Hello,

We look after server rooms in schools, clinics and small offices. We need a 1U rack-mounted environmental monitor. It watches temperature, humidity, leaks, smoke and doors, connects four cameras, raises alarms over the network and switches one mains appliance. We expect to take 4,000 a year.

It hangs from the front rails of a 19 inch EIA-310 rack, with a 450 mm opening behind them and other equipment directly above and below. It may reach 200 mm at most behind the rails and weigh 3 kg installed. People lean on equipment: allow 100 N downwards at the middle of the rear edge.

The back of the rack is often against a wall. Every connection must be at the front, and a technician must be able to swap the unit from there with a screwdriver. A knock must not pull out a mains cord.

Our cords and accessories exist already. They need RJ45 ports for six sensors, seven accessories and the terminator of a CAN bus, four cameras, a serial bus and the network; three USB-A sockets, one of them for a radio stick, and one micro-B; and plug-in screw terminals for two relay contacts, two 4-20 mA loops and two low-voltage outputs. Cameras take up to 15.4 W each over their network cords, to IEEE 802.3. Mains comes in by a C14 inlet, 100 to 240 V, and the switched appliance plugs into a C13 outlet and takes up to 8 A. A fault in that appliance must not stop the monitor.

The rooms are dry, at 0 to 40 °C, and air in our racks moves from front to rear. The exhaust should be no more than 20 K warmer than the intake. A 12 mm test finger must not reach anything live or turning.

The maker is a sheet-metal shop that also assembles electronics. No plastic moulds are to be made for this product, and one person finishes each unit at a bench with hand tools.

Regards

The designer's answer:

**Everything on one face**

The front decides the layout, so I add it up first. There are 20 RJ45 ports, three USB-A sockets, a micro-B, 14 terminal poles and two mains connectors. With the RJ45 ports in one row at 14 mm pitch, the jacks take 295 mm, the USB sockets 40 (two of them stacked), the terminals 53 and the mains flanges 66. That is 454 mm before any gaps, and the front wall is 427 wide. So I stack the accessory, sensor and camera ports in two rows. The jacks then need 169 mm. A two-row block stands 26 mm high on the board, and its top is 33.6 mm above the case's underside, well below the cover.

All low-voltage connectors are soldered to one main board, which slides its sockets through the front wall. The mains inlet and outlet snap into the wall at the right, as seen from the rear here and below. A cord retainer beside each clamps the cord 70 mm out, to keep a knock from pulling the plug out.

**Hanging from two ears**

The body is 432 x 43 x 178 mm. One U is 44.45, which leaves 1.45 mm to the neighbours, so the cover's screws have to lie flush.

The hand at the rear is the case that sizes the ears. 100 N at 178 mm plus the unit's 25 N at about 89 mm makes 20 Nm, or 10 Nm an ear. Over rack holes 31.75 apart that is 315 N at each hole. The hole is 15.4 mm from the middle of the bracket's leg, and half the ear's height carries it: 315 x 15.4 / (21.5 x 2.28² / 6) = 260 MPa. S355 steel yields at 355.

The tempting alternative is to fold the ears out of the tray. In the tray's 1.21 mm sheet the same sum gives over 900 MPa. A tray wholly in 2.28 mm sheet would add about 1.1 kg and bring the unit to 3.5 kg, over the limit. So the ears are separate brackets, each on four M4 screws. The brackets are symmetric about mid-height, so one piece serves both ends. At 8,000 a year it earns a progressive die, which asks for a generous inside radius: 3.5 mm.

The tray is galvanised steel with floor, four walls and a lip at front and rear. The cover is an inverted U of 0.91 mm sheet. Both are turret-punched and folded: the front wall has dozens of openings that may still change, and a punch program changes more easily than a die. The cover's skirts press on 16 dimples in the tray's sides, 22 mm apart, which are to bond the two and close the long side seams. Paint between them would leave the cover without a sure earth, and a mains lead that came loose inside could make it live. So tray and cover stay in bare zinc, which is enough for dry rooms, and only the brackets are painted. The cover screws then clamp bare metal to bare metal at the lips as well. The resistance from cover to earth stud is still to be measured. The sheet is too thin for a thread, so the lips get tapped collars with 1.7 mm of M3 thread below the countersink. One of the eight cover screws is offset. Turned round, the cover would block the bracket screws; with the offset, two cover screws then miss their threads and show the mistake.

**One supply for cameras and logic**

Four cameras take 62 W. I choose a 48 V supply with a floating output, since the cameras can use that voltage directly; from 24 V most of the power would need converting up. With every port loaded I estimate 92 W of the supply's 140, which at 93% efficiency draws 99 W. The camera feed stays on an island of the main board, 2 mm from other copper, and an isolated converter feeds the logic.

**Air across the whole case**

About 24 W stays in the case as heat. A 40 mm fan doesn't fit: between floor and lip there is 39.7 mm. I take a 30 x 10 mm fan on the rear wall, near the right end. Three screws hold its 9 g.

If the vents were near the fan, the air would miss the main board. So 68 holes of 4 mm go in the front wall at the far left. The air crosses the board to the right, and the fins of the two heat sinks run that way too. A film duct over supply and fan then makes it pass along the supply. I lay the 101.6 x 50.8 mm supply lengthwise before the fan. Crosswise, the duct would be about twice as wide and the air half as fast.

I estimate a flow of 1.15 l/s. The rise is 24 W / (1.15 l/s x 1.15 g/l x 1.0 J/gK) = 18 K.

The duct is polycarbonate film, cut on a steel-rule die and folded warm, which needs no mould. It has a notch of 8 x 9 mm for the fan's and 48 V leads, and a little air enters there without passing the supply.

**Mains beside low voltage**

The mains parts keep to the right end. The inlet's live lead goes to a small mains board and branches there through two fuses, one for the outlet and one for the monitor's own supply. With one shared fuse, a short in the appliance would also silence the alarm. The outlet's relay sits on the same board. A second film lies under supply and mains board and turns up at the side wall, between the board's edge and the tips of the bracket screws.

Earth runs from the inlet to a stud in the floor, where its lug has a nut of its own. The lugs for outlet and supply lie above it, so removing them leaves the main earth tight.

**Putting it together**

Standoffs, nuts and stud are clinched into the tray. Earth lugs, inlet, outlet, fan and insulator follow. The main board comes in complete with its heat sinks. It goes down behind the front lip and forward above the standoffs, because the sinks' pins hang 3 mm below it, then down onto them and the last 3 mm forward through the wall. Supply, mains board and saddles come next, then the screws, the duct and the remaining leads. The cover closes the case, and the brackets go on over its skirts. Connectors, fan, supply, chips and fasteners are bought.

**Against the brief**

- Rack fit: met. 482.6 mm over the ears and 443.8 over the bracket screws' heads, in the 450 opening.
- Depth: met, 178.1 mm of the 200 allowed, from the ears' rear faces to the fan screws' heads. In front, the cord retainers stand 70 mm out.
- Mass: met by calculation, 2.45 kg plus 0.14 for the brackets, 2.59 of the 3 allowed.
- 100 N at the rear: met by calculation for the brackets' strength, 260 MPa in S355, but missed on sag; the whole case is to be tested. The play of the bracket screws lets the rear hang 0.15 / 25 x 142 = 0.85 mm, more than half of the gap to the unit below. Under the hand the ears bend as well, by 315 x 15.4³ / (3 x 210,000 x 21.2) = 0.086 mm at each hole, which is 0.086 / 15.9 x 178 = 0.96 mm at the rear. Together that is up to 1.8 mm, more than the gap of 1.45, so the rear can touch that unit. This is a miss: the brackets need locating pins or closer-fitting holes to take out the play.
- Ports, all at the front: met for the connectors, but missed as working ports. The main board's memory, Ethernet and USB lanes still need their layers, impedances and lengths worked out, and the model lacks them.
- Mains of 100 to 240 V: met on the supply's rating.
- Swap from the front: met. Release the cords and plugs, undo four rack screws and draw it out. It is not a hot swap, and the fuses are inside.
- Cords secured: a retainer at each, its hold to be tested.
- Outlet, 8 A: met on the connectors' ratings. The monitor's own 1 A counts against the inlet's 10, so 9 A is the true ceiling. Heating of the path is to be tested.
- Appliance fault: met inside the unit by the separate fuses. Whether the outlet's fuse blows before the building's breaker is to be tested.
- Camera power: met on rating with up to 50 °C round the supply, 62 W for the cameras and 92 in all, of its 140. Hotter air and the 1500 V isolation are to be tested.
- Exhaust: front to rear, as asked. 18 K estimated, to be tested, as it rests on the flow.
- Rooms at 40 °C: to be tested. The air reaches 58 °C inside, and without forced air the supply is rated only to 50 °C. Before release, its rating in this airflow must be shown to cover 92 W at 58 °C; otherwise a hotter-rated supply or more air is needed.
- No moulds: met, as the films are cut and the moulded parts bought. Once clinching and soldering are done, hand tools suffice.
- Test finger: to be tested. The vents are 4 mm, but the grille's windows are 6 mm wide and the blades start 3.9 mm behind the outer face. If the finger reaches them, the windows must become narrower.

One electrical rating is slightly exceeded, and one margin is thin. I estimate that the worst accessory short takes the 24 V converter to 1.72 A against its rated 1.67, and that the serial line idles at 0.24 V where receivers need 0.2. Both stay open: the accessory ports need a lower current limit or the converter a higher rating, and the serial line needs a stronger bias.

design.py (build123d, millimetres) builds the pieces and their assembly, and ends with product, the parts list, where each made piece names the folder of its shop programs. Part 1 of 2:

FILE: design.py
"""1U rack environment monitor. The rear wall stands at y = 0, the front with all connectors at y = DEPTH."""
from build123d import *

# Case
WIDTH, HEIGHT = 432, 43
DEPTH = 178
TRAY_T, COVER_T, BEND_R = 1.21, 0.91, 1  # 18 and 20 gauge
COVER_GAP, CORNER_GAP = 0.2, 0.2
TRAY_W, TRAY_H = WIDTH - 2 * (COVER_T + COVER_GAP), HEIGHT - COVER_T
TRAY_R = BEND_R + TRAY_T
WALL_W = TRAY_W - 2 * (TRAY_T + CORNER_GAP)
SIDE_H = 41.2
SKIRT_Z, SKIRT_R, SKIRT_HOLE = 0.2, 2, 5
DIMPLE_D, DIMPLES = 3, [(y, HEIGHT / 2) for y in range(12, DEPTH, 22)]  # the cover's skirts spring on them and close the side seams
LIP, COLLAR_H, LIP_SCREW = 13, 1.2, 8
COVER_SCREWS = ([(x, LIP_SCREW) for x in (-195, -65, 65, 195)]
                + [(x, DEPTH - LIP_SCREW) for x in (-195, -55, 65, 195)])  # one is offset, to key the cover
SINK_D, SINK_HOLE, LIP_SINK = 6, 4.7, 4.4  # countersinks for ISO 7046 M3; those of the lips clear the cone
M3_CLEAR, M4_CLOSE, STANDOFF_D, NUT_HOLE, STUD_D = 3.5, 4.3, 5.4, 5.4, 4

# Fan, 30 mm frame with holes 24 apart, and its grille
FAN_X, FAN_Z, FAN_SIZE, FAN_PITCH = WIDTH / 2 - 87, 18, 30, 24
FAN_T, FAN_HOLE = 10, 3.2
GRILLE_D, GRILLE_HUB, SPOKE, WINDOWS, WINDOW_R = 28, 16, 2, 8, 0.6
FAN_SCREWS = [(FAN_X + i * FAN_PITCH / 2, FAN_Z + k * FAN_PITCH / 2) for i, k in ((-1, 1), (1, 1), (1, -1))]

PANEL_W, RACK_HOLES, RACK_PITCH, RACK_SLOT = 482.6, 465.1, 31.75, (9.5, 6.6)
BRACKET_T, BRACKET_R, BRACKET_L, BRACKET_CORNER = 2.28, 3.5, 67, 2  # 13 gauge
EAR = (PANEL_W - WIDTH) / 2
BRACKET_HOLES = [(back, up) for back in (14, 58) for up in (-12, 12)]
SIDE_HOLES = [(DEPTH - back, HEIGHT / 2 + up) for back, up in BRACKET_HOLES]

# Boards and supply. The supply lies lengthwise before the fan, with its mains end to the front
BOARD_Z, BOARD_T = 6, 1.6
TOP_Z = BOARD_Z + BOARD_T
BOARD_LEFT, BOARD_RIGHT, BOARD_REAR, BOARD_FRONT, BOARD_STEP = -209, 126, 45, 176, (90, 131)
BOARD_OUTLINE = [(BOARD_LEFT, BOARD_REAR), (BOARD_STEP[0], BOARD_REAR), BOARD_STEP, (BOARD_RIGHT, BOARD_STEP[1]),
                 (BOARD_RIGHT, BOARD_FRONT), (BOARD_LEFT, BOARD_FRONT)]
BOARD_SCREWS = [(x, y) for y in (50, 144) for x in (-116, -28, 62)] + [(-204, 50), (-185, 158), (-155, 151), (-89, 151), (-62, 94), (121, 144)]
MAINS_X, MAINS_Y, MAINS_SCREWS = (167, 208), (18, 118), [(172, 23), (203, 23), (187, 88)]
SUPPLY_AT, SUPPLY_SIZE, SUPPLY_PITCH = (FAN_X, 73), (50.8, 101.6), (44.45, 95.25)  # 2 x 4 inch open frame
SUPPLY_HEADER, SUPPLY_EARTH, HEADER_H = 46, 13, 9
STUD_AT, LUG_ANGLES = (171, 142), (0, 180, 215)
WASHER_T, LUG_T, NUT_H, LUG_L = 0.5, 0.8, 3.2, 15
FILM_T, FILM_R, FILM_H, FILM_HOLE = 0.5, 1, 34, 6.2
FILM_X, FILM_Y = (91, 210), (17, 130)
DUCT_W, DUCT_H, DUCT_FOOT, DUCT_Y = 58, 35, 8, (1.5, 116)
NOTCH_L, NOTCH_H, NOTCH_UP = 8, 9, 10  # lets the fan's and the 48 V leads out of the duct
SADDLE_X, SADDLE_Y, SADDLE_UP = (70, -40), 24, 6

# Headers for the leads: pitches, and the place of each pin 1. The three for mains are of three kinds, and take no other's plug
IN_PITCH, OUT_PITCH, MAINS_PITCH, DC_PITCH, SMALL_PITCH = 7.49, 7.62, 7.92, 3.96, 2.5
MAINS_IN, MAINS_OUT, MAINS_SUPPLY, COIL_IN = (200.5, 102.3), (179.5, 108), (178, 76), (196, 33)
DC_IN, FAN_OUT, COIL_OUT = (-68, 112), (46, 50), (78, 50)
PLUG_H, SMALL_PLUG_H, PLUG_UP = 17, 12, 5

# Chips under heat sinks
CHIPS = {"Processor": (-140, 104), "Switch chip": (-12, 108)}
CHIP, CHIP_H, PAD_T = 14, 1.4, 1
HEAT_L, HEAT_W, HEAT_BASE, FIN_T, FIN_H, FIN_PITCH, FINS = 30, 42, 2.4, 1.2, 14, 5, 6
HEAT_Z = TOP_Z + CHIP_H + PAD_T
PIN_HOLES, PIN_HOLE = [(-10, -17), (10, 17)], 3
PUSH_PINS = [(x + i, y + k) for x, y in CHIPS.values() for i, k in PIN_HOLES]
SPRING_D, SPRING_WIRE, SPRING_L, SPRING_FREE = 4.5, 0.5, 6, 8
PIN_Z = HEAT_Z + HEAT_BASE + SPRING_L

# Front wall
MAINS_Z, INLET_X, OUTLET_X = 21, 192, 150
INLET_CUT, OUTLET_CUT = (27.5, 20), (32.5, 25)
INLET_L, OUTLET_L, TAB_L = 17, 20, 9
SNAP_WALL, SNAP_PLAY, SNAP_BARB = 1.5, 0.2, 0.75  # the thickest wall that the barbs take
POLES = {"left": (7, -2), "right": (-7, -2), "earth": (0, 2)}  # IEC 60320 C13 and C14
RETAINER_ASIDE, RETAINER_HOLE, RETAINER_L = 21, 4.8, 70
RETAINER_X = (INLET_X - RETAINER_ASIDE, OUTLET_X - RETAINER_ASIDE)
FACE_Y, CUT_PLAY = DEPTH + 0.5, 0.4
JACK_PITCH, JACK_RIM, JACK_L, JACK_H, PORT_UP = 14, 3, 28, {1: 13.5, 2: 26}, 4.4
JACKS = {"Accessory jacks": (94, 4, 2), "Sensor jacks": (37, 3, 2), "Serial jack": (1, 1, 1),
         "Uplink jack": (-21, 1, 1), "Camera jacks": (-50, 2, 2)}  # x, columns, rows
USB_W, USB_ROW, USB_H, USB_L, USB_DEEP = 14.5, 8.5, 7, {1: 14, 2: 17}, 8.8
JACK_PEG_HOLE, USB_PEG_HOLE = 1.6, 2.3
USBS = {"Wireless socket": (-80, 1), "USB sockets": (-100, 2)}  # x, rows
CONSOLE_X, CONSOLE_Y, CONSOLE_W, CONSOLE_H = -116, BOARD_FRONT + 0.7, 7.5, 2.6
CONSOLE_CUT = (11.4, 9)  # passes the grip of a micro-B plug, 10.6 x 8.5
POLE_PITCH, TERMINAL_RIM, TERMINAL_H, TERMINAL_L, TERMINAL_DEEP = 3.5, 1.4, 7.25, 9.2, 7
TERMINALS = {"Relay": (-136, 6), "Loop": (-159, 4), "Voltage": (-178, 4)}  # x, poles
CODING = {"Relay": 0, "Loop": -1.5, "Voltage": 1.5}  # place of each header's key, in pitches from its middle
LAMP_X, LAMP_Y, LAMP_UP, LAMP_HOLE = (-190, -196), BOARD_FRONT, 2.5, 3.8
RESET_X, RESET_Y, RESET_UP, RESET_HOLE = -203.5, BOARD_FRONT - 0.8, 4, 2
BUTTON_D, BUTTON_IN, BUTTON_TRAVEL = 3.5, 1, 0.25
VENT_D, VENT_PITCH, VENT_COUNT, VENT_AT = 4, (5.5, 4.8), (17, 4), (-204, 21)


def corners(pitch, at=(0, 0)):
    return [(at[0] + i * pitch[0] / 2, at[1] + k * pitch[1] / 2) for i in (-1, 1) for k in (-1, 1)]


def jack_width(columns):
    return columns * JACK_PITCH + JACK_RIM


def jack_pegs(columns):
    return [(s * (jack_width(columns) / 2 - 0.6), -6) for s in (-1, 1)]


def usb_pegs(rows):
    return [(s * 6.57, -back) for s in (-1, 1) for back in (10.3, 15.95)[:rows]]


def usb_height(rows):
    return USB_H + (rows - 1) * USB_ROW


def terminal_width(poles):
    return poles * POLE_PITCH + TERMINAL_RIM


FILM_HOLES = MAINS_SCREWS + corners(SUPPLY_PITCH, SUPPLY_AT)
STANDOFFS = BOARD_SCREWS + FILM_HOLES
NOSES = ([(x, jack_width(columns), JACK_H[rows]) for x, columns, rows in JACKS.values()]
         + [(x, USB_W, usb_height(rows)) for x, rows in USBS.values()]
         + [(x, terminal_width(poles), TERMINAL_H) for x, poles in TERMINALS.values()])
CUTOUTS = ([(x, TOP_Z + h / 2, w + 2 * CUT_PLAY, h + 2 * CUT_PLAY) for x, w, h in NOSES]
           + [(CONSOLE_X, TOP_Z + CONSOLE_H / 2, *CONSOLE_CUT), (INLET_X, MAINS_Z, *INLET_CUT), (OUTLET_X, MAINS_Z, *OUTLET_CUT)])
FRONT_HOLES = ([(x, TOP_Z + LAMP_UP, LAMP_HOLE) for x in LAMP_X] + [(RESET_X, TOP_Z + RESET_UP, RESET_HOLE)]
               + [(x, MAINS_Z, RETAINER_HOLE) for x in RETAINER_X])
VENTS = [(VENT_AT[0] + (i + k % 2 / 2) * VENT_PITCH[0], VENT_AT[1] + k * VENT_PITCH[1]) for i in range(VENT_COUNT[0]) for k in range(VENT_COUNT[1])]
UP, DOWN = (Align.CENTER, Align.CENTER, Align.MIN), (Align.CENTER, Align.CENTER, Align.MAX)
BEHIND = (Align.CENTER, Align.MAX, Align.MIN)  # a connector: face at y = 0, standing on z = 0


def grille_window():
    """The window between the spokes at 0 and 45 degrees."""
    with BuildSketch() as window:
        Circle(GRILLE_D / 2)
        Circle(GRILLE_HUB / 2, mode=Mode.SUBTRACT)
        with Locations((0, SPOKE / 2)):
            Rectangle(GRILLE_D, GRILLE_D, align=(Align.CENTER, Align.MIN), mode=Mode.INTERSECT)
        with Locations(Rot(Z=360 / WINDOWS) * Pos(0, -SPOKE / 2)):
            Rectangle(GRILLE_D, GRILLE_D, align=(Align.CENTER, Align.MAX), mode=Mode.INTERSECT)
        fillet(window.vertices(), WINDOW_R)
    return window.sketch


def make_tray():
    window = grille_window()
    with BuildPart() as tray:
        with BuildSketch(Plane.YZ):  # floor, rear and front wall, lips
            with Locations((DEPTH / 2, TRAY_H / 2)):
                RectangleRounded(DEPTH, TRAY_H, TRAY_R)
                RectangleRounded(DEPTH - 2 * TRAY_T, TRAY_H - 2 * TRAY_T, BEND_R, mode=Mode.SUBTRACT)
            with Locations((DEPTH / 2, TRAY_H)):
                Rectangle(DEPTH - 2 * LIP, TRAY_H, mode=Mode.SUBTRACT)
        extrude(amount=WALL_W / 2, both=True)
        with Locations(*[(s * TRAY_W / 2, DEPTH / 2) for s in (-1, 1)]):  # corner reliefs
            Box(2 * TRAY_R, DEPTH, TRAY_R, align=UP, mode=Mode.SUBTRACT)
        with BuildSketch(Plane.XZ.offset(-TRAY_R)):  # bends of the sides
            with Locations((0, TRAY_H / 2)):
                RectangleRounded(TRAY_W, TRAY_H, TRAY_R)
                RectangleRounded(TRAY_W - 2 * TRAY_T, TRAY_H - 2 * TRAY_T, BEND_R, mode=Mode.SUBTRACT)
            Rectangle(TRAY_W, 2 * TRAY_R, mode=Mode.INTERSECT)
        extrude(amount=2 * TRAY_R - DEPTH)
        with Locations(*[(s * (TRAY_W - TRAY_T) / 2, DEPTH / 2, TRAY_R) for s in (-1, 1)]):
            Box(TRAY_T, DEPTH, SIDE_H - TRAY_R, align=UP)
        with BuildSketch(Plane.XZ):  # grille
            with Locations((FAN_X, FAN_Z)), PolarLocations(0, WINDOWS):
                add(window)
            with Locations(*FAN_SCREWS):
                Circle(M3_CLEAR / 2)
        extrude(amount=-TRAY_T, mode=Mode.SUBTRACT)
        with BuildSketch(Plane.XZ.offset(-DEPTH)):  # connector cut-outs and air inlet
            for x, z, w, h in CUTOUTS:
                with Locations((x, z)):
                    Rectangle(w, h)
            for x, z, d in FRONT_HOLES:
                with Locations((x, z)):
                    Circle(d / 2)
            with Locations(*VENTS):
                Circle(VENT_D / 2)
        extrude(amount=TRAY_T, mode=Mode.SUBTRACT)
        with BuildSketch():  # holes for clinched parts
            with Locations(*STANDOFFS):
                Circle(STANDOFF_D / 2)
            with Locations(STUD_AT):
                Circle(STUD_D / 2)
        extrude(amount=TRAY_T, mode=Mode.SUBTRACT)
        with BuildSketch(Plane.YZ), Locations(*SIDE_HOLES):
            Circle(NUT_HOLE / 2)
        extrude(amount=TRAY_W / 2, both=True, mode=Mode.SUBTRACT)
        for face, mode in ((TRAY_W / 2, Mode.ADD), (TRAY_W / 2 - TRAY_T, Mode.SUBTRACT)):  # dimples
            with Locations(*[Pos(s * face, y, z) * Rot(Y=90 * s) for s in (-1, 1) for y, z in DIMPLES]):
                Cone(DIMPLE_D / 2 + COVER_GAP, DIMPLE_D / 2, COVER_GAP, align=UP, mode=mode)
        with Locations(*[(x, y, TRAY_H) for x, y in COVER_SCREWS]):  # collars, tapped M3
            Cylinder((3 + TRAY_T) / 2, TRAY_T + COLLAR_H, align=DOWN)
            CounterSinkHole(3 / 2, LIP_SINK / 2, TRAY_T + COLLAR_H, 90)
    return tray.part


def make_cover():
    with BuildPart() as cover:
        with BuildSketch(Plane.XZ):
            RectangleRounded(WIDTH, 2 * HEIGHT, BEND_R + COVER_T)
            RectangleRounded(WIDTH - 2 * COVER_T, 2 * TRAY_H, BEND_R, mode=Mode.SUBTRACT)
            with Locations((0, SKIRT_Z)):
                Rectangle(WIDTH, HEIGHT, align=(Align.CENTER, Align.MIN), mode=Mode.INTERSECT)
        extrude(amount=-DEPTH)
        fillet(cover.edges().filter_by(Axis.X).group_by(Axis.Z)[0], SKIRT_R)
        with BuildSketch(Plane.YZ), Locations(*SIDE_HOLES):
            Circle(SKIRT_HOLE / 2)
        extrude(amount=WIDTH / 2, both=True, mode=Mode.SUBTRACT)
        with Locations(*[(x, y, HEIGHT) for x, y in COVER_SCREWS]):
            CounterSinkHole(SINK_HOLE / 2, SINK_D / 2, COVER_T, 90)
    return cover.part


def make_rack_bracket():
    """Its heel lies on the z axis; turned over, it serves the other end."""
    with BuildPart() as bracket:
        with BuildSketch() as angle:
            Polygon((0, 0), (0, -BRACKET_L), (BRACKET_T, -BRACKET_L), (BRACKET_T, -BRACKET_T), (EAR, -BRACKET_T), (EAR, 0), align=None)
            fillet(angle.vertices().sort_by_distance((BRACKET_T, -BRACKET_T, 0))[0], BRACKET_R)
            fillet(angle.vertices().sort_by_distance((0, 0, 0))[0], BRACKET_R + BRACKET_T)
        extrude(amount=HEIGHT / 2, both=True)
        fillet(bracket.edges().filter_by(Axis.Y).group_by(Axis.X)[-1] + bracket.edges().filter_by(Axis.X).group_by(Axis.Y)[0], BRACKET_CORNER)
        with BuildSketch(Plane.XZ), Locations(((RACK_HOLES - WIDTH) / 2, 0)), GridLocations(0, RACK_PITCH, 1, 2):
            SlotOverall(*RACK_SLOT)
        extrude(amount=BRACKET_T, mode=Mode.SUBTRACT)
        with BuildSketch(Plane.YZ), Locations(*[(-back, up) for back, up in BRACKET_HOLES]):
            Circle(M4_CLOSE / 2)
        extrude(amount=BRACKET_T, mode=Mode.SUBTRACT)
    return bracket.part


def make_insulator():
    """Film under the mains parts, turned up at the side wall."""
    (left, right), (rear, front) = FILM_X, FILM_Y
    with BuildPart() as film:
        with BuildSketch(Plane.XZ.offset(-rear)) as angle:
            Polygon((left, 0), (right, 0), (right, FILM_H), (right - FILM_T, FILM_H), (right - FILM_T, FILM_T), (left, FILM_T), align=None)
            fillet(angle.vertices().sort_by_distance((right - FILM_T, FILM_T, 0))[0], FILM_R)
            fillet(angle.vertices().sort_by_distance((right, 0, 0))[0], FILM_R + FILM_T)
        extrude(amount=rear - front)
        with Locations(*FILM_HOLES):
            Hole(FILM_HOLE / 2)
    return film.part


def make_air_duct():
    """Film tunnel over supply and fan."""
    rear, front = DUCT_Y
    with BuildPart() as duct:
        with BuildSketch(Plane.XZ.offset(-rear)):
            with BuildLine():
                wall, low, high = (DUCT_W - FILM_T) / 2, FILM_T / 2, DUCT_H - FILM_T / 2
                half = [(DUCT_W / 2 + DUCT_FOOT, low), (wall, low), (wall, high)]
                FilletPolyline(*half, *[(-x, z) for x, z in reversed(half)], radius=FILM_R + FILM_T / 2)
            trace(line_width=FILM_T)
        extrude(amount=rear - front)
        with Locations((-DUCT_W / 2, rear, NOTCH_UP)):
            Box(4 * FILM_T, 2 * NOTCH_L, NOTCH_H, mode=Mode.SUBTRACT)
    return duct.part


def make_heat_sink():
    with BuildPart() as sink:
        with BuildSketch(Plane.YZ) as section:
            Rectangle(HEAT_W, HEAT_BASE, align=(Align.CENTER, Align.MIN))
            with GridLocations(FIN_PITCH, 0, FINS, 1):
                Rectangle(FIN_T, HEAT_BASE + FIN_H, align=(Align.CENTER, Align.MIN))
            fillet(section.vertices(), 0.4)
        extrude(amount=HEAT_L / 2, both=True)
        with Locations(*PIN_HOLES):
            Hole(PIN_HOLE / 2)
    return sink.part


def make_pin_spring():
    with BuildPart() as spring:
        Cylinder(SPRING_D / 2, SPRING_L, align=UP)
        Hole(SPRING_D / 2 - SPRING_WIRE)
    return spring.part


def make_main_board():
    with BuildPart() as board:
        with BuildSketch():
            Polygon(*BOARD_OUTLINE, align=None)
            fillet(vertices(), 2)
            with Locations(*BOARD_SCREWS):
                Circle(M3_CLEAR / 2, mode=Mode.SUBTRACT)
            with Locations(*PUSH_PINS):
                Circle(PIN_HOLE / 2, mode=Mode.SUBTRACT)
            for x, columns, _ in JACKS.values():
                with Locations((x, FACE_Y)), Locations(*jack_pegs(columns)):
                    Circle(JACK_PEG_HOLE / 2, mode=Mode.SUBTRACT)
            for x, rows in USBS.values():
                with Locations((x, FACE_Y)), Locations(*usb_pegs(rows)):
                    Circle(USB_PEG_HOLE / 2, mode=Mode.SUBTRACT)
        extrude(amount=BOARD_T)
    return board.part


def make_mains_board():
    """Carries the fuses, the varistor and the outlet's relay."""
    (left, right), (rear, front) = MAINS_X, MAINS_Y
    with BuildPart() as board:
        with BuildSketch():
            with Locations((left, rear)):
                RectangleRounded(right - left, front - rear, 2, align=Align.MIN)
            with Locations(*MAINS_SCREWS):
                Circle(M3_CLEAR / 2, mode=Mode.SUBTRACT)
        extrude(amount=BOARD_T)
    return board.part


# Bought parts

def make_fan_frame():
    """Axis along z, outlet face on z = 0. The wide strut carries the leads."""
    with BuildPart() as frame:
        with BuildSketch():
            RectangleRounded(FAN_SIZE, FAN_SIZE, 3)
            Circle(14.3, mode=Mode.SUBTRACT)
            with GridLocations(FAN_PITCH, FAN_PITCH, 2, 2):
                Circle(FAN_HOLE / 2, mode=Mode.SUBTRACT)
        extrude(amount=FAN_T)
        with BuildSketch():
            Circle(7.5)
            for angle, width in ((-90, 2), (30, 2), (147, 4)):
                with Locations(Rot(Z=angle)):
                    Rectangle(14.6, width, align=(Align.MIN, Align.CENTER))
        extrude(amount=1.5)
        Cylinder(2.5, 8, align=UP)
    return frame.part


def make_fan_rotor():
    with BuildPart() as rotor:
        with PolarLocations(10.3, 7), Locations((0, 0, 5.8)):
            Box(8, 8, 0.7, rotation=(45, 0, 0))
        Cylinder(13.8, FAN_T, align=UP, mode=Mode.INTERSECT)
        with Locations((0, 0, 1.8)):
            Cylinder(7.5, 7.8, align=UP)
        Cylinder(2.55, 8.1, align=UP, mode=Mode.SUBTRACT)
    return rotor.part


def make_power_supply():
    """Only its large parts are drawn"""
    with BuildPart() as supply:
        Box(*SUPPLY_SIZE, BOARD_T, align=UP)
        with Locations(*corners(SUPPLY_PITCH)):
            Hole(M3_CLEAR / 2)
        with Locations((0, 0, BOARD_T)):
            with Locations((0, -12)):  # transformer
                Box(28, 26, 24, align=UP)
            with Locations((-22, 12), (22, -18)):  # heat spreaders
                Box(3, 44, 26, align=UP)
            with Locations((-8, 14)):  # bulk capacitor
                Cylinder(9, 25, align=UP)
            with Locations((-9, -33), (0, -33), (9, -33)):  # output capacitors
                Cylinder(4, 16, align=UP)
            with Locations((13, 16), (-6, 33)):  # chokes
                Box(15, 14, 18, align=UP)
            with Locations((0, SUPPLY_HEADER), (0, -SUPPLY_HEADER)):  # mains and output headers
                Box(14, 7, HEADER_H, align=UP)
            with Locations((SUPPLY_EARTH, SUPPLY_HEADER)):  # earth tab
                Box(0.8, 6.3, HEADER_H, align=UP)
    return supply.part


def mains_body(cut, length):
    """A snap-in housing: flange on y = 0, a sprung barb above and below, quick-connect tabs behind."""
    w, h = (size - 2 * SNAP_PLAY for size in cut)
    with BuildPart() as body:
        with BuildSketch(Plane.XZ):
            RectangleRounded(cut[0] + 3, cut[1] + 2.5, 1.5)
        extrude(amount=-2.5)
        with BuildSketch(Plane.XZ):
            Rectangle(w, h)
        extrude(amount=length)
        with BuildSketch(Plane.YZ):
            Polygon((-SNAP_WALL, h / 2), (-SNAP_WALL, h / 2 + SNAP_BARB), (-8, h / 2), align=None)
            mirror(about=Plane.XZ)
        extrude(amount=4, both=True)
        with Locations(*[(x, -length - TAB_L / 2, z) for x, z in POLES.values()]):
            Box(0.8, TAB_L, 6.3)
    return body.part


def mains_outline(w, h, corner):
    with BuildSketch() as outline:
        Rectangle(w, h)
        chamfer(outline.vertices().group_by(Axis.Y)[-1], corner)
        fillet(outline.vertices(), 1)
    return outline.sketch


def make_mains_inlet():
    """IEC 60320 C14."""
    body, recess = mains_body(INLET_CUT, INLET_L), mains_outline(24.25, 16.3, 4.5)
    with BuildPart() as inlet:
        add(body)
        with BuildSketch(Plane.XZ.offset(-2.5)):
            add(recess)
        extrude(amount=17, mode=Mode.SUBTRACT)
        for pole, (x, z) in POLES.items():
            with Locations((x, 2.5 - 17, z)):
                Box(2, 15 if pole == "earth" else 12, 4, align=(Align.CENTER, Align.MIN, Align.CENTER))
    return inlet.part

def make_mains_outlet():
    """IEC 60320 sheet F: a C13 boss in a groove for the plug's shroud."""
    body, groove, boss = mains_body(OUTLET_CUT, OUTLET_L), mains_outline(29.5, 22, 6), mains_outline(23, 15.8, 4.6)
    with BuildPart() as outlet:
        add(body)
        with BuildSketch(Plane.XZ.offset(-2.5)):
            add(groove)
            add(boss, mode=Mode.SUBTRACT)
            with Locations(*POLES.values()):
                Rectangle(2.4, 5)
        extrude(amount=18, mode=Mode.SUBTRACT)
    return outlet.part


def make_cord_retainer():
    """An arrowhead in the wall, a strap beside the plug, and a clamp round the cord behind it."""
    shank = RETAINER_HOLE / 2 - 0.1
    with BuildPart() as retainer:
        with BuildSketch():
            Polygon((0, 2), (0, -6), (1.5, -6), (shank + 0.6, -SNAP_WALL), (shank, -SNAP_WALL), (shank, 0), (3, 0), (3, 2), align=None)
        revolve(axis=Axis.Y)
        with Locations((0, -3, 0)):  # slit
            Box(1.6, 6, 8, mode=Mode.SUBTRACT)
        Box(1.5, RETAINER_L, 5, align=(Align.CENTER, Align.MIN, Align.CENTER))
        with BuildSketch(Plane.XZ.offset(-RETAINER_L)):
            Rectangle(RETAINER_ASIDE, 3, align=(Align.MIN, Align.CENTER))
            with Locations((RETAINER_ASIDE, 0)):
                Circle(5.5)
                Circle(4, mode=Mode.SUBTRACT)
                Rectangle(1, 6, align=(Align.CENTER, Align.MIN), mode=Mode.SUBTRACT)  # its ratchet is not drawn
        extrude(amount=6)
    return retainer.part


def make_wire_saddle():
    with BuildPart() as saddle:
        Box(14, 14, 1.5, align=UP)
        with BuildSketch(Plane.YZ), Locations((0, SADDLE_UP)):
            RectangleRounded(11, 10, 2)
            RectangleRounded(8.6, 7.6, 1, mode=Mode.SUBTRACT)
            Rectangle(0.8, 6, align=(Align.CENTER, Align.MIN), mode=Mode.SUBTRACT)
        extrude(amount=2, both=True)
    return saddle.part


def panel_fingers(w, h, across, up):
    """Sprung tabs round a shield's nose, as the bare edge of the cut-out presses them; free, they stand 0.5 higher."""
    with BuildPart() as finger:
        with BuildSketch(Plane.YZ):
            Polygon((0, 0), (-0.7, CUT_PLAY), (-1.5, CUT_PLAY), (-2.4, 0), align=None)
        extrude(amount=1.5, both=True)
    with BuildPart() as fingers:
        for angle, side, reach, count in ((0, w, h, across), (90, h, w, up), (180, w, h, across), (270, h, w, up)):
            with Locations(Pos(0, 0, h / 2) * Rot(Y=angle) * Pos(0, 0, reach / 2)), GridLocations(side / count, 0, count, 1):
                add(finger.part)
    return fingers.part


def make_jacks(columns, rows):
    """RJ45 ports to IEC 60603-7; the lower row latches downward, the upper row upward."""
    fingers = panel_fingers(jack_width(columns), JACK_H[rows], 2 * columns, 2 * rows)
    with BuildPart() as port:
        for w, low, high, start, end in ((11.9, 0, 6.8, 0, 8.6), (6.3, -1.6, 0, 0, 10.8), (4.06, -3.2, -1.6, 0, 2.4), (6.3, -3.2, -1.6, 2.4, 10.8), (6.3, 0, 3, 0, 10.8)):
            with Locations((0, -start, low + PORT_UP - JACK_H[rows] / 2)):
                Box(w, end - start, high - low, align=BEHIND)
    with BuildPart() as block:
        Box(jack_width(columns), JACK_L, JACK_H[rows], align=BEHIND)
        add(fingers)
        for row in range(rows):
            with Locations((0, 0, JACK_H[rows] / 2)), GridLocations(JACK_PITCH, 0, columns, 1):
                add(port.part, rotation=(0, 180 * row, 0), mode=Mode.SUBTRACT)
        with Locations(*jack_pegs(columns)):
            Box(0.4, 1.2, 3, align=DOWN)
    return block.part


def make_bus_terminator():
    """RJ45 plug to IEC 60603-7, latched in a jack whose face is y = 0."""
    with BuildPart() as plug:
        with Locations((0, 14, 0)):
            Box(11.68, 22.3, 6.6, align=BEHIND)
        for width, latch in ((6.1, [(-8.3, 0), (-8.3, -0.7), (-2.45, -2.4), (-2.45, -1.6), (-7.5, 0)]),
                             (3.25, [(-2.45, -1.6), (-2.45, -2.4), (5, -4.4), (5, -3.6)])):
            with BuildSketch(Plane.YZ):
                Polygon(*latch, align=None)
            extrude(amount=width / 2, both=True)
    return plug.part


def make_usb_socket(rows):
    """USB type A: mouth 12.5 x 5.1 round the tongue."""
    fingers = panel_fingers(USB_W, usb_height(rows), 2, rows)
    with BuildPart() as socket:
        Box(USB_W, USB_L[rows], usb_height(rows), align=BEHIND)
        add(fingers)
        with BuildSketch(Plane.XZ), Locations(*[(0, USB_H / 2 + row * USB_ROW) for row in range(rows)]):
            Rectangle(12.5, 5.1)
            Rectangle(11.1, 1.8, align=(Align.CENTER, Align.MIN), mode=Mode.SUBTRACT)
        extrude(amount=USB_DEEP, mode=Mode.SUBTRACT)
        with Locations(*usb_pegs(rows)):
            Box(0.4, 1.8, 3, align=DOWN)
    return socket.part


def make_wireless_stick():
    """USB type A plug, 12 x 4.5, with its tip on y = 0."""
    with BuildPart() as stick:
        with BuildSketch(Plane.XZ):
            Rectangle(12, 4.5)
            with Locations((0, 0.9)):
                Rectangle(11.3, 1.95, mode=Mode.SUBTRACT)
        extrude(amount=-12)
        with BuildSketch(Plane.XZ.offset(-12)):
            RectangleRounded(16, 8, 2.5)
        extrude(amount=-20)
        fillet(stick.edges().group_by(Axis.Y)[-1], 1.5)
    return stick.part


def make_console_socket():
    """USB micro-B: mouth 6.9 x 1.85 on y = 0, with a flare 8.04 wide before it."""
    with BuildPart() as socket:
        Box(CONSOLE_W, 5, CONSOLE_H, align=BEHIND)
        with Locations((0, 0.53, 0)):
            Box(8.04, 0.53, CONSOLE_H + 0.3, align=BEHIND)
        with BuildSketch(Plane.XZ.offset(-0.53)) as mouth, Locations((0, CONSOLE_H / 2)):
            Rectangle(6.9, 1.85)
            chamfer(mouth.vertices().group_by(Axis.Y)[0], 0.7)
            Rectangle(5, 0.6, mode=Mode.SUBTRACT)
        extrude(amount=4.03, mode=Mode.SUBTRACT)
    return socket.part


def terminal_mouth(poles, key, play):
    """Section of a plug's nose round the header's square pins and its coding key."""
    with BuildSketch() as mouth:
        Rectangle(poles * POLE_PITCH + play, 5.4 + play)
        with GridLocations(POLE_PITCH, 0, poles, 1):
            Rectangle(1 - play, 1 - play, mode=Mode.SUBTRACT)
        with Locations((key * POLE_PITCH, 5.4 / 2)):
            Rectangle(1.2 - play, 2.4 - play, mode=Mode.SUBTRACT)
    return mouth.sketch


def make_terminal_header(poles, key):
    mouth = terminal_mouth(poles, key, 0.15)
    with BuildPart() as header:
        Box(terminal_width(poles), TERMINAL_L, TERMINAL_H, align=BEHIND)
        with BuildSketch(Plane.XZ), Locations((0, TERMINAL_H / 2)):
            add(mouth)
        extrude(amount=TERMINAL_DEEP, mode=Mode.SUBTRACT)
    return header.part


def make_terminal_plug(poles, key):
    """Screw terminal plug, with its tip on y = 0."""
    nose = terminal_mouth(poles, key, 0)
    with BuildPart() as plug:
        with BuildSketch(Plane.XZ):
            add(nose)
        extrude(amount=-TERMINAL_DEEP - 0.5)
        with Locations((0, 17, -3.6)):
            Box(poles * POLE_PITCH, 17 - TERMINAL_DEEP - 0.5, 11, align=BEHIND)
        with GridLocations(POLE_PITCH, 0, poles, 1):
            with Locations((0, 17, -2)):  # wire entries
                Box(2.6, 7, 3.4, align=BEHIND, mode=Mode.SUBTRACT)
            with Locations((0, 12.5, 7.4)):  # wells of the clamp screws
                Cylinder(1.3, 2.5, align=DOWN, mode=Mode.SUBTRACT)
    return plug.part


def make_lamp():
    with BuildPart() as lamp:
        Box(4.6, 6.4, 2 * LAMP_UP, align=BEHIND)
        with BuildSketch(Plane.XZ), Locations((0, LAMP_UP)):
            Circle(2.9 / 2)
        extrude(amount=-3)
        fillet(lamp.edges().sort_by(Axis.Y)[-1], 1.3)
    return lamp.part


def make_reset_switch():
    with BuildPart() as switch:
        Box(7.5, 3.5, 7.4, align=BEHIND)
        with BuildSketch(Plane.XZ), Locations((0, RESET_UP)):
            Circle(BUTTON_D / 2 + 0.05)
        extrude(amount=BUTTON_IN + BUTTON_TRAVEL, mode=Mode.SUBTRACT)
    return switch.part


def make_reset_button():
    """It lies behind the pinhole, and is pressed with a wire."""
    with BuildPart() as button:
        with BuildSketch(Plane.XZ.offset(BUTTON_IN)), Locations((0, RESET_UP)):
            Circle(BUTTON_D / 2)
        extrude(amount=-BUTTON_IN - 0.6)
    return button.part


def make_square(size, height):
    """A chip, or the thermal pad on it."""
    with BuildPart() as square:
        Box(size, size, height, align=UP)
    return square.part


def make_push_pin():
    grip = PIN_Z - BOARD_Z
    with BuildPart() as pin:
        with BuildSketch(Plane.XZ):
            Polygon((0, 1.5), (0, -grip - 3), (1, -grip - 3), (1.9, -grip), (1.4, -grip), (1.4, 0), (2.75, 0), (2.75, 1.5), align=None)
        revolve(axis=Axis.Z)
        with Locations((0, 0, -grip - 3)):
            Box(1, 4, 8, align=UP, mode=Mode.SUBTRACT)  # slit
            with Locations((0, -2.1), (0, 2.1)):  # flats, so that the closed barbs pass the hole
                Box(4, 2, 3, align=UP, mode=Mode.SUBTRACT)
    return pin.part


def cross_recess(width, depth):
    with BuildPart() as cross:
        Cone(width / 8, width / 2, depth, align=DOWN)
        with GridLocations(0.75 * width, 0.75 * width, 2, 2):
            Box(width / 2, width / 2, depth, align=DOWN, mode=Mode.SUBTRACT)
    return cross.part


def make_pan_screw(d, length, head, high):
    recess, point = cross_recess(0.55 * head, 0.7 * high), 0.4
    with BuildPart() as screw:
        with BuildSketch(Plane.XZ):
            with BuildLine():
                Polyline((0.28 * head, high), (0, high), (0, -length), (d / 2 - point / 2, -length), (d / 2, point - length), (d / 2, 0), (head / 2, 0), (head / 2, 0.45 * high))
                RadiusArc((head / 2, 0.45 * high), (0.28 * head, high), -0.6 * high)
            make_face()
        revolve(axis=Axis.Z)
        with Locations((0, 0, high)):
            add(recess, mode=Mode.SUBTRACT)
    return screw.part


def make_cover_screw():
    """ISO 7046 M3 x 6, flush on z = 0."""
    recess, rim = cross_recess(2.9, 1.7), (SINK_D - 5.5) / 2
    with BuildPart() as screw:
        with BuildSketch(Plane.XZ):
            Polygon((0, 0), (0, -6), (1.5, -6), (1.5, 1.5 - SINK_D / 2), (5.5 / 2, -rim), (5.5 / 2, 0), align=None)
        revolve(axis=Axis.Z)
        add(recess, mode=Mode.SUBTRACT)
    return screw.part


def make_standoff():
    with BuildPart() as standoff:
        Cylinder(STANDOFF_D / 2, BOARD_Z, align=UP)
        Hole(3 / 2)
    return standoff.part


def make_clinch_nut():
    with BuildPart() as nut:
        Cylinder(7.9 / 2, 2, align=UP)
        Cylinder(NUT_HOLE / 2, 0.9, align=DOWN)
        Hole(4 / 2)
    return nut.part


def make_earth_stud():
    with BuildPart() as stud:
        Cylinder(STUD_D / 2, 12, align=UP)
        chamfer(stud.edges().sort_by(Axis.Z)[-1], 0.45)
    return stud.part


def make_nut(d, flats, high, collar=0):
    """collar: the height of a nylon insert."""
    with BuildPart() as nut:
        with BuildSketch():
            RegularPolygon(flats / 2, 6, major_radius=False)
        extrude(amount=high)
        Cylinder(0.47 * flats, high + collar, align=UP)
        Hole(d / 2)
    return nut.part


def make_toothed_washer():
    with BuildPart() as washer:
        with BuildSketch():
            Circle(4)
            Circle(4.3 / 2, mode=Mode.SUBTRACT)
            with PolarLocations(4, 8):
                Rectangle(1.8, 1, mode=Mode.SUBTRACT)
        extrude(amount=WASHER_T)
    return washer.part


def make_earth_lug():
    with BuildPart() as lug:
        with BuildSketch():
            Circle(4)
            Rectangle(LUG_L, 3.6, align=(Align.MIN, Align.CENTER))
            Circle(4.3 / 2, mode=Mode.SUBTRACT)
        extrude(amount=LUG_T)
        with BuildSketch(Plane.YZ.offset(LUG_L)), Locations((0, 2.2)):
            Circle(2)
        extrude(amount=-7)
    return lug.part


if __name__ == "__main__":
    bracket, sink, spring, pad = make_rack_bracket(), make_heat_sink(), make_pin_spring(), make_square(CHIP, PAD_T)
    standoff, clinch_nut, push_pin, lamp = make_standoff(), make_clinch_nut(), make_push_pin(), make_lamp()
    washer, lug, cover_screw, retainer, saddle = make_toothed_washer(), make_earth_lug(), make_cover_screw(), make_cord_retainer(), make_wire_saddle()
    board_screw, bracket_screw, fan_screw = make_pan_screw(3, 6, 5.6, 2.4), make_pan_screw(4, 8, 8, 3.1), make_pan_screw(3, 16, 5.6, 2.4)
    earth_nut, fan_nut = make_nut(STUD_D, 7, NUT_H), make_nut(3, 5.5, 2.4, 1.6)
    fan = Pos(FAN_X, TRAY_T, FAN_Z) * Rot(X=-90)
    bracket_seats = [Pos(s * (WIDTH / 2 + BRACKET_T), y, z) * Rot(Y=90 * s) for s in (-1, 1) for y, z in SIDE_HOLES]
    # On the stud: the inlet's lug under a nut of its own, then the outlet's and the supply's
    washer_z = [TRAY_T, TRAY_T + WASHER_T + LUG_T + NUT_H]
    lug_z = [washer_z[0] + WASHER_T, washer_z[1] + WASHER_T, washer_z[1] + WASHER_T + LUG_T]
    lugs = [Pos(*STUD_AT, z) * Rot(Z=angle) for z, angle in zip(lug_z, LUG_ANGLES)]
    pod_x, pod_columns, _ = JACKS["Accessory jacks"]
    jacks = {name: Pos(x, FACE_Y, TOP_Z) * make_jacks(columns, rows) for name, (x, columns, rows) in JACKS.items()}
    usbs = {name: Pos(x, FACE_Y, TOP_Z) * make_usb_socket(rows) for name, (x, rows) in USBS.items()}
    headers = {name: Pos(x, DEPTH, TOP_Z) * make_terminal_header(poles, CODING[name]) for name, (x, poles) in TERMINALS.items()}
    seats = {f"{name} plug": (x, DEPTH - TERMINAL_DEEP, TOP_Z + TERMINAL_H / 2) for name, (x, _) in TERMINALS.items()}
    seats["Wireless stick"] = (USBS["Wireless socket"][0], FACE_Y - USB_DEEP, TOP_Z + USB_H / 2)
    plugs = {name: Pos(seats[f"{name} plug"]) * make_terminal_plug(poles, CODING[name]) for name, (_, poles) in TERMINALS.items()}
    assembly = Compound(children=[
        make_tray(),  # Tray-1
        make_cover(),  # Cover-1
        *[Pos(x, y, HEIGHT) * cover_screw for x, y in COVER_SCREWS],  # Cover screw
        *[Pos(s * WIDTH / 2, DEPTH, HEIGHT / 2) * Rot(Y=90 - 90 * s) * bracket for s in (-1, 1)],  # Rack bracket
        *[Pos(s * (TRAY_W / 2 - TRAY_T), y, z) * Rot(Y=-90 * s) * clinch_nut for s in (-1, 1) for y, z in SIDE_HOLES],  # Clinch nut
        *[seat * Pos(Z=WASHER_T) * bracket_screw for seat in bracket_seats],  # Bracket screw
        *[Pos(x, y) * standoff for x, y in STANDOFFS],  # Standoff
        *[Pos(x, y, TOP_Z) * board_screw for x, y in STANDOFFS],  # Board screw
        Pos(*STUD_AT) * make_earth_stud(),  # Earth stud-1
        *[seat * washer for seat in [Pos(*STUD_AT, z) for z in washer_z] + bracket_seats],  # Toothed washer
        *[place * lug for place in lugs],  # Earth lug
        *[Pos(*STUD_AT, z + LUG_T) * earth_nut for z in lug_z[::2]],  # Earth nut
        fan * make_fan_frame(),  # Fan frame-1
        fan * make_fan_rotor(),  # Fan rotor-1
        *[Pos(x, 0, z) * Rot(X=90) * fan_screw for x, z in FAN_SCREWS],  # Fan screw
        *[Pos(x, TRAY_T + FAN_T, z) * Rot(X=-90) * fan_nut for x, z in FAN_SCREWS],  # Fan nut
        Pos(INLET_X, DEPTH, MAINS_Z) * make_mains_inlet(),  # Mains inlet-1
        Pos(OUTLET_X, DEPTH, MAINS_Z) * make_mains_outlet(),  # Mains outlet-1
        *[Pos(x, DEPTH, MAINS_Z) * retainer for x in RETAINER_X],  # Cord retainer
        Pos(0, 0, TRAY_T) * make_insulator(),  # Insulator-1
        Pos(*SUPPLY_AT, BOARD_Z) * make_power_supply(),  # Power supply-1
        Pos(FAN_X, 0, TRAY_T + FILM_T) * make_air_duct(),  # Air duct-1
        *[Pos(x, SADDLE_Y, TRAY_T) * saddle for x in SADDLE_X],  # Wire saddle
        Pos(0, 0, BOARD_Z) * make_mains_board(),  # Mains board-1
        Pos(0, 0, BOARD_Z) * make_main_board(),  # Main board-1
        jacks["Accessory jacks"],  # Accessory jacks-1
        jacks["Sensor jacks"],  # Sensor jacks-1
        jacks["Serial jack"],  # Serial jack-1
        jacks["Uplink jack"],  # Uplink jack-1
        jacks["Camera jacks"],  # Camera jacks-1
        usbs["Wireless socket"],  # Wireless socket-1
        usbs["USB sockets"],  # USB sockets-1
        Pos(CONSOLE_X, CONSOLE_Y, TOP_Z) * make_console_socket(),  # Console socket-1
        headers["Relay"],  # Relay header-1
        headers["Loop"],  # Loop header-1
        headers["Voltage"],  # Voltage header-1
        plugs["Relay"],  # Relay plug-1
        plugs["Loop"],  # Loop plug-1
        plugs["Voltage"],  # Voltage plug-1
        Pos(seats["Wireless stick"]) * make_wireless_stick(),  # Wireless stick-1
        Pos(pod_x + (pod_columns - 1) * JACK_PITCH / 2, FACE_Y, TOP_Z + PORT_UP) * make_bus_terminator(),  # Bus terminator-1
        *[Pos(x, LAMP_Y, TOP_Z) * lamp for x in LAMP_X],  # Lamp
        Pos(RESET_X, RESET_Y, TOP_Z) * make_reset_switch(),  # Reset switch-1
        Pos(RESET_X, RESET_Y, TOP_Z) * make_reset_button(),  # Reset button-1
        Pos(*CHIPS["Processor"], TOP_Z) * make_square(CHIP, CHIP_H),  # Processor-1
        Pos(*CHIPS["Switch chip"], TOP_Z) * make_square(CHIP, CHIP_H),  # Switch chip-1
        *[Pos(x, y, TOP_Z + CHIP_H) * pad for x, y in CHIPS.values()],  # Thermal pad
        *[Pos(x, y, HEAT_Z) * sink for x, y in CHIPS.values()],  # Heat sink
        *[Pos(x, y, HEAT_Z + HEAT_BASE) * spring for x, y in PUSH_PINS],  # Pin spring
        *[Pos(x, y, PIN_Z) * push_pin for x, y in PUSH_PINS],  # Push pin
    ])

    def copies(name, first, last):
        return [f"{name}-{k}" for k in range(first, last + 1)]

    def put(names, way=(0, 0, 1), travel=50):
        return {"put": names, "from": way, "travel": travel}

    def lead(d, colour, *stations):
        return {"d": d, "finish": f"{colour} plastic", "through": [["case", point, way] for point, way in stations]}

    def tab(x, length, pole):
        return (x + POLES[pole][0], DEPTH - length - TAB_L, MAINS_Z + POLES[pole][1]), (0, -1, 0)

    def board_pin(header, height, dx=0, dy=0):
        """Straight down through the plug on a header."""
        return [((header[0] + dx, header[1] + dy, TOP_Z + up), drop) for up in (height, 0)]

    def supply_pin(end, dx):
        return (SUPPLY_AT[0] + dx, SUPPLY_AT[1] + end * SUPPLY_HEADER, TOP_Z + HEADER_H), rise

    def mains_lead(colour, start, header, dx=0):
        """From a tab, level into a plug at the mains board's front edge."""
        (x, y, z), back = start
        return lead(2.8, colour, start, ((x, y - 9, z), back), *[((header[0] + dx, end, TOP_Z + PLUG_UP), back) for end in (MAINS_Y[1] + 2, header[1])])

    def earth_lead(start, bight, lug):
        barrel, out = (lug * Pos(LUG_L, 0, 2.2)).position, Plane(lug).x_dir
        return lead(2.8, "#9acd32", start, bight, (tuple(barrel), tuple(-out)))

    def rear_lane(dy, dz, saddles):
        """Out of the duct's notch, and through the saddles."""
        notch = (FAN_X - DUCT_W / 2, DUCT_Y[0] + NOTCH_L / 2 + dy, TRAY_T + FILM_T + NOTCH_UP + dz)
        return [(at, left) for at in [notch] + [(x, SADDLE_Y + dy, TRAY_T + SADDLE_UP + dz) for x in saddles]]

    soldered = [f"{name}-1" for name in (*JACKS, *USBS, *CHIPS, "Console socket", *[f"{t} header" for t in TERMINALS])] + copies("Lamp", 1, 2)
    sockets = {**{f"{name} plug": f"{name} header" for name in TERMINALS}, "Wireless stick": "Wireless socket"}
    black, fan_unit = "#38383a paint", "fan 30 x 10 12 V 1 W 5 CFM 50 Pa, with tachometer lead"
    drop, rise, left = (0, 0, -1), (0, 0, 1), (-1, 0, 0)
    product = {
        "name": "1U rack environment monitor",
        "yearly": 4000,
        "pieces": {
            # Tray and cover stay unpainted, so that they bond where they touch
            "Tray": {"folder": "tray", "material": "galvanised steel DX51D", "finish": "zinc steel"},
            "Cover": {"folder": "cover", "material": "galvanised steel DX51D", "finish": "zinc steel"},
            "Rack bracket": {"folder": "rack_bracket", "material": "structural steel S355", "finish": black},
            "Insulator": {"folder": "insulator", "material": "PC V0", "finish": "black plastic"},
            "Air duct": {"folder": "air_duct", "material": "PC V0", "finish": "black plastic"},
            "Heat sink": {"folder": "heat_sink", "material": "aluminium 6063-T6", "finish": "aluminium"},
            "Pin spring": {"folder": "pin_spring", "material": "stainless steel 304", "finish": "stainless steel"},
            # The board feeds its four ball grid chips, but their memory, Ethernet and USB lanes are not laid
            "Main board": {"folder": "main_board", "material": "FR4", "finish": "green plastic"},
            "Mains board": {"folder": "mains_board", "material": "FR4", "finish": "green plastic"},
            "Cover screw": {"bought": "countersunk screw ISO 7046 M3 x 6, cross recess", "material": "steel", "finish": "blackened steel",
                            "threads": [{"male": True, "d": 3, "pitch": 0.5, "from": [0, 0, -1.5], "to": [0, 0, -6]}]},
            "Bracket screw": {"bought": "ISO7045 M4x8", "finish": "blackened steel"},
            "Board screw": {"bought": "ISO7045 M3x6"},
            "Fan screw": {"bought": "ISO7045 M3x16", "finish": "blackened steel"},
            "Fan nut": {"bought": "ISO10511 M3"},
            "Standoff": {"bought": "self-clinching standoff M3 x 6, wide barrel 5.4", "material": "steel", "finish": "zinc steel",
                         "threads": [{"male": False, "d": 3, "pitch": 0.5, "from": [0, 0, BOARD_Z], "to": [0, 0, 0]}]},
            "Clinch nut": {"bought": "CLINCH M4"},
            "Earth stud": {"bought": "STUD M4x12"},
            "Earth nut": {"bought": "ISO4032 M4"},
            "Toothed washer": {"bought": "toothed lock washer DIN 6797 A 4.3", "material": "spring steel", "finish": "zinc steel"},
            "Earth lug": {"bought": "crimp ring terminal M4, 1.5 mm2, tinned", "material": "copper", "finish": "tin"},
            "Fan frame": {"bought": fan_unit, "material": "PBT-GF30 V0", "finish": "black plastic", "grams": 6},
            "Fan rotor": {"bought": fan_unit, "material": "PBT-GF30 V0", "finish": "black plastic", "grams": 3},

            "Mains inlet": {"bought": "IEC 60320 C14 inlet, snap-in, 250 V 10 A", "material": "PA6 V0", "finish": "black plastic", "grams": 10},

            "Mains outlet": {"bought": "IEC 60320 C13 outlet, snap-in, 250 V 10 A", "material": "PA6 V0", "finish": "black plastic", "grams": 14},
            "Cord retainer": {"bought": "push-mount power cord retainer, strap with releasable clamp", "material": "PA6 V0", "finish": "black plastic", "flexible": True},
            "Wire saddle": {"bought": "self-adhesive wire saddle", "material": "PA6 V0", "finish": "white plastic"},
            # Rated without forced air to 50 C; its output floats, 1500 V from earth, as IEEE 802.3 asks of the camera feed
            "Power supply": {"bought": "open-frame power supply 2 x 4 inch, fused, 100-240 V in, 48 V 140 W out, isolated, 93% efficient", "finish": "black plastic", "grams": 190},
            "Accessory jacks": {"bought": "shielded RJ45 jack block 2 x 4, panel fingers", "finish": "nickel", "grams": 36},
            "Sensor jacks": {"bought": "shielded RJ45 jack block 2 x 3, panel fingers", "finish": "nickel", "grams": 28},
            "Serial jack": {"bought": "shielded RJ45 jack, panel fingers", "finish": "nickel", "grams": 5},
            "Uplink jack": {"bought": "shielded RJ45 jack with gigabit magnetics, panel fingers", "finish": "nickel", "grams": 7},
            "Camera jacks": {"bought": "shielded RJ45 jack block 2 x 2 with PoE magnetics, panel fingers", "finish": "nickel", "grams": 26},
            "Wireless socket": {"bought": "USB-A socket, right angle, panel fingers", "finish": "nickel", "grams": 2},
            "USB sockets": {"bought": "USB-A double socket, right angle, panel fingers", "finish": "nickel", "grams": 5},
            "Console socket": {"bought": "USB micro-B socket", "finish": "nickel", "grams": 0.3},
            **{f"{name} {half}": {"bought": f"pluggable terminal block {half}, {poles} poles, 3.5 pitch, coded", "material": "PA6 V0", "finish": "#3f9b55 plastic"}
               for name, (_, poles) in TERMINALS.items() for half in ("header", "plug")},
            "Wireless stick": {"bought": "802.15.4 USB radio stick", "finish": "black plastic", "grams": 5},
            "Bus terminator": {"bought": "CAN bus terminator, 120 ohm in an RJ45 plug", "material": "PC V0", "finish": "light grey plastic", "grams": 2},
            "Lamp": {"bought": "green LED 3 mm in right-angle holder, 2 V 5 mA", "finish": "#35d04a plastic", "grams": 0.3},
            **{name: {"bought": "tactile switch 6 x 6, right angle, 1.6 N", "finish": "black plastic"} for name in ("Reset switch", "Reset button")},
            "Processor": {"bought": "application processor chip, BGA-289, 14 x 14, 2 W", "finish": "black plastic", "grams": 0.6},
            "Switch chip": {"bought": "7-port gigabit Ethernet switch chip, BGA-289, 14 x 14, 2.5 W", "finish": "black plastic", "grams": 0.6},
            "Thermal pad": {"bought": "thermal pad 14 x 14 x 1, 3 W/mK", "material": "silicone", "finish": "grey rubber"},
            "Push pin": {"bought": "heat sink push pin for 3 mm holes", "material": "PA6", "finish": "white plastic", "flexible": True},
        },
        "bodies": {"case": ["Tray-1"], "rotor": ["Fan rotor-1"], "button": ["Reset button-1"], **{name: [f"{name}-1"] for name in seats}},
        # Standoffs, nuts and stud are clinched; their heads and knurls are not drawn
        # Insulator, duct, saddles and thermal pads are self-adhesive
        "joins": [*[[name, "Tray-1", "press"] for name in copies("Standoff", 1, len(STANDOFFS)) + copies("Clinch nut", 1, 8) + ["Earth stud-1"]],
                  *[[name, "Tray-1", "snap"] for name in ["Mains inlet-1", "Mains outlet-1"] + copies("Cord retainer", 1, 2)],
                  *[[name, "Tray-1", "glue"] for name in ["Insulator-1"] + copies("Wire saddle", 1, 2)],
                  ["Air duct-1", "Insulator-1", "glue"], ["Bus terminator-1", "Accessory jacks-1", "snap"],
                  *[[name, "Main board-1", "solder"] for name in soldered + ["Reset switch-1"]],
                  *[[f"Thermal pad-{k}", f"Heat sink-{k}", "glue"] for k in (1, 2)],
                  *[[name, "Main board-1", "snap"] for name in copies("Push pin", 1, 4)]],
        # The terminal plugs and the stick hold by the grip of sprung contacts, which are not drawn
        "joints": [{"name": "fan", "type": "hinge", "on": "case", "moves": "rotor", "at": [FAN_X, TRAY_T, FAN_Z], "axis": [0, 1, 0]},
                   {"name": "reset", "type": "slide", "on": "case", "moves": "button", "at": [RESET_X, RESET_Y, TOP_Z + RESET_UP], "axis": [0, -1, 0], "range": [0, BUTTON_TRAVEL]},
                   *[{"name": name, "type": "slide", "on": "case", "moves": name, "at": seat, "axis": [0, 1, 0], "range": [0, 15], "comes_out": True}
                     for name, seat in seats.items()]],
        "stops": [{"joint": name, "at": 0, "between": [f"{name}-1", f"{socket}-1"]} for name, socket in sockets.items()],
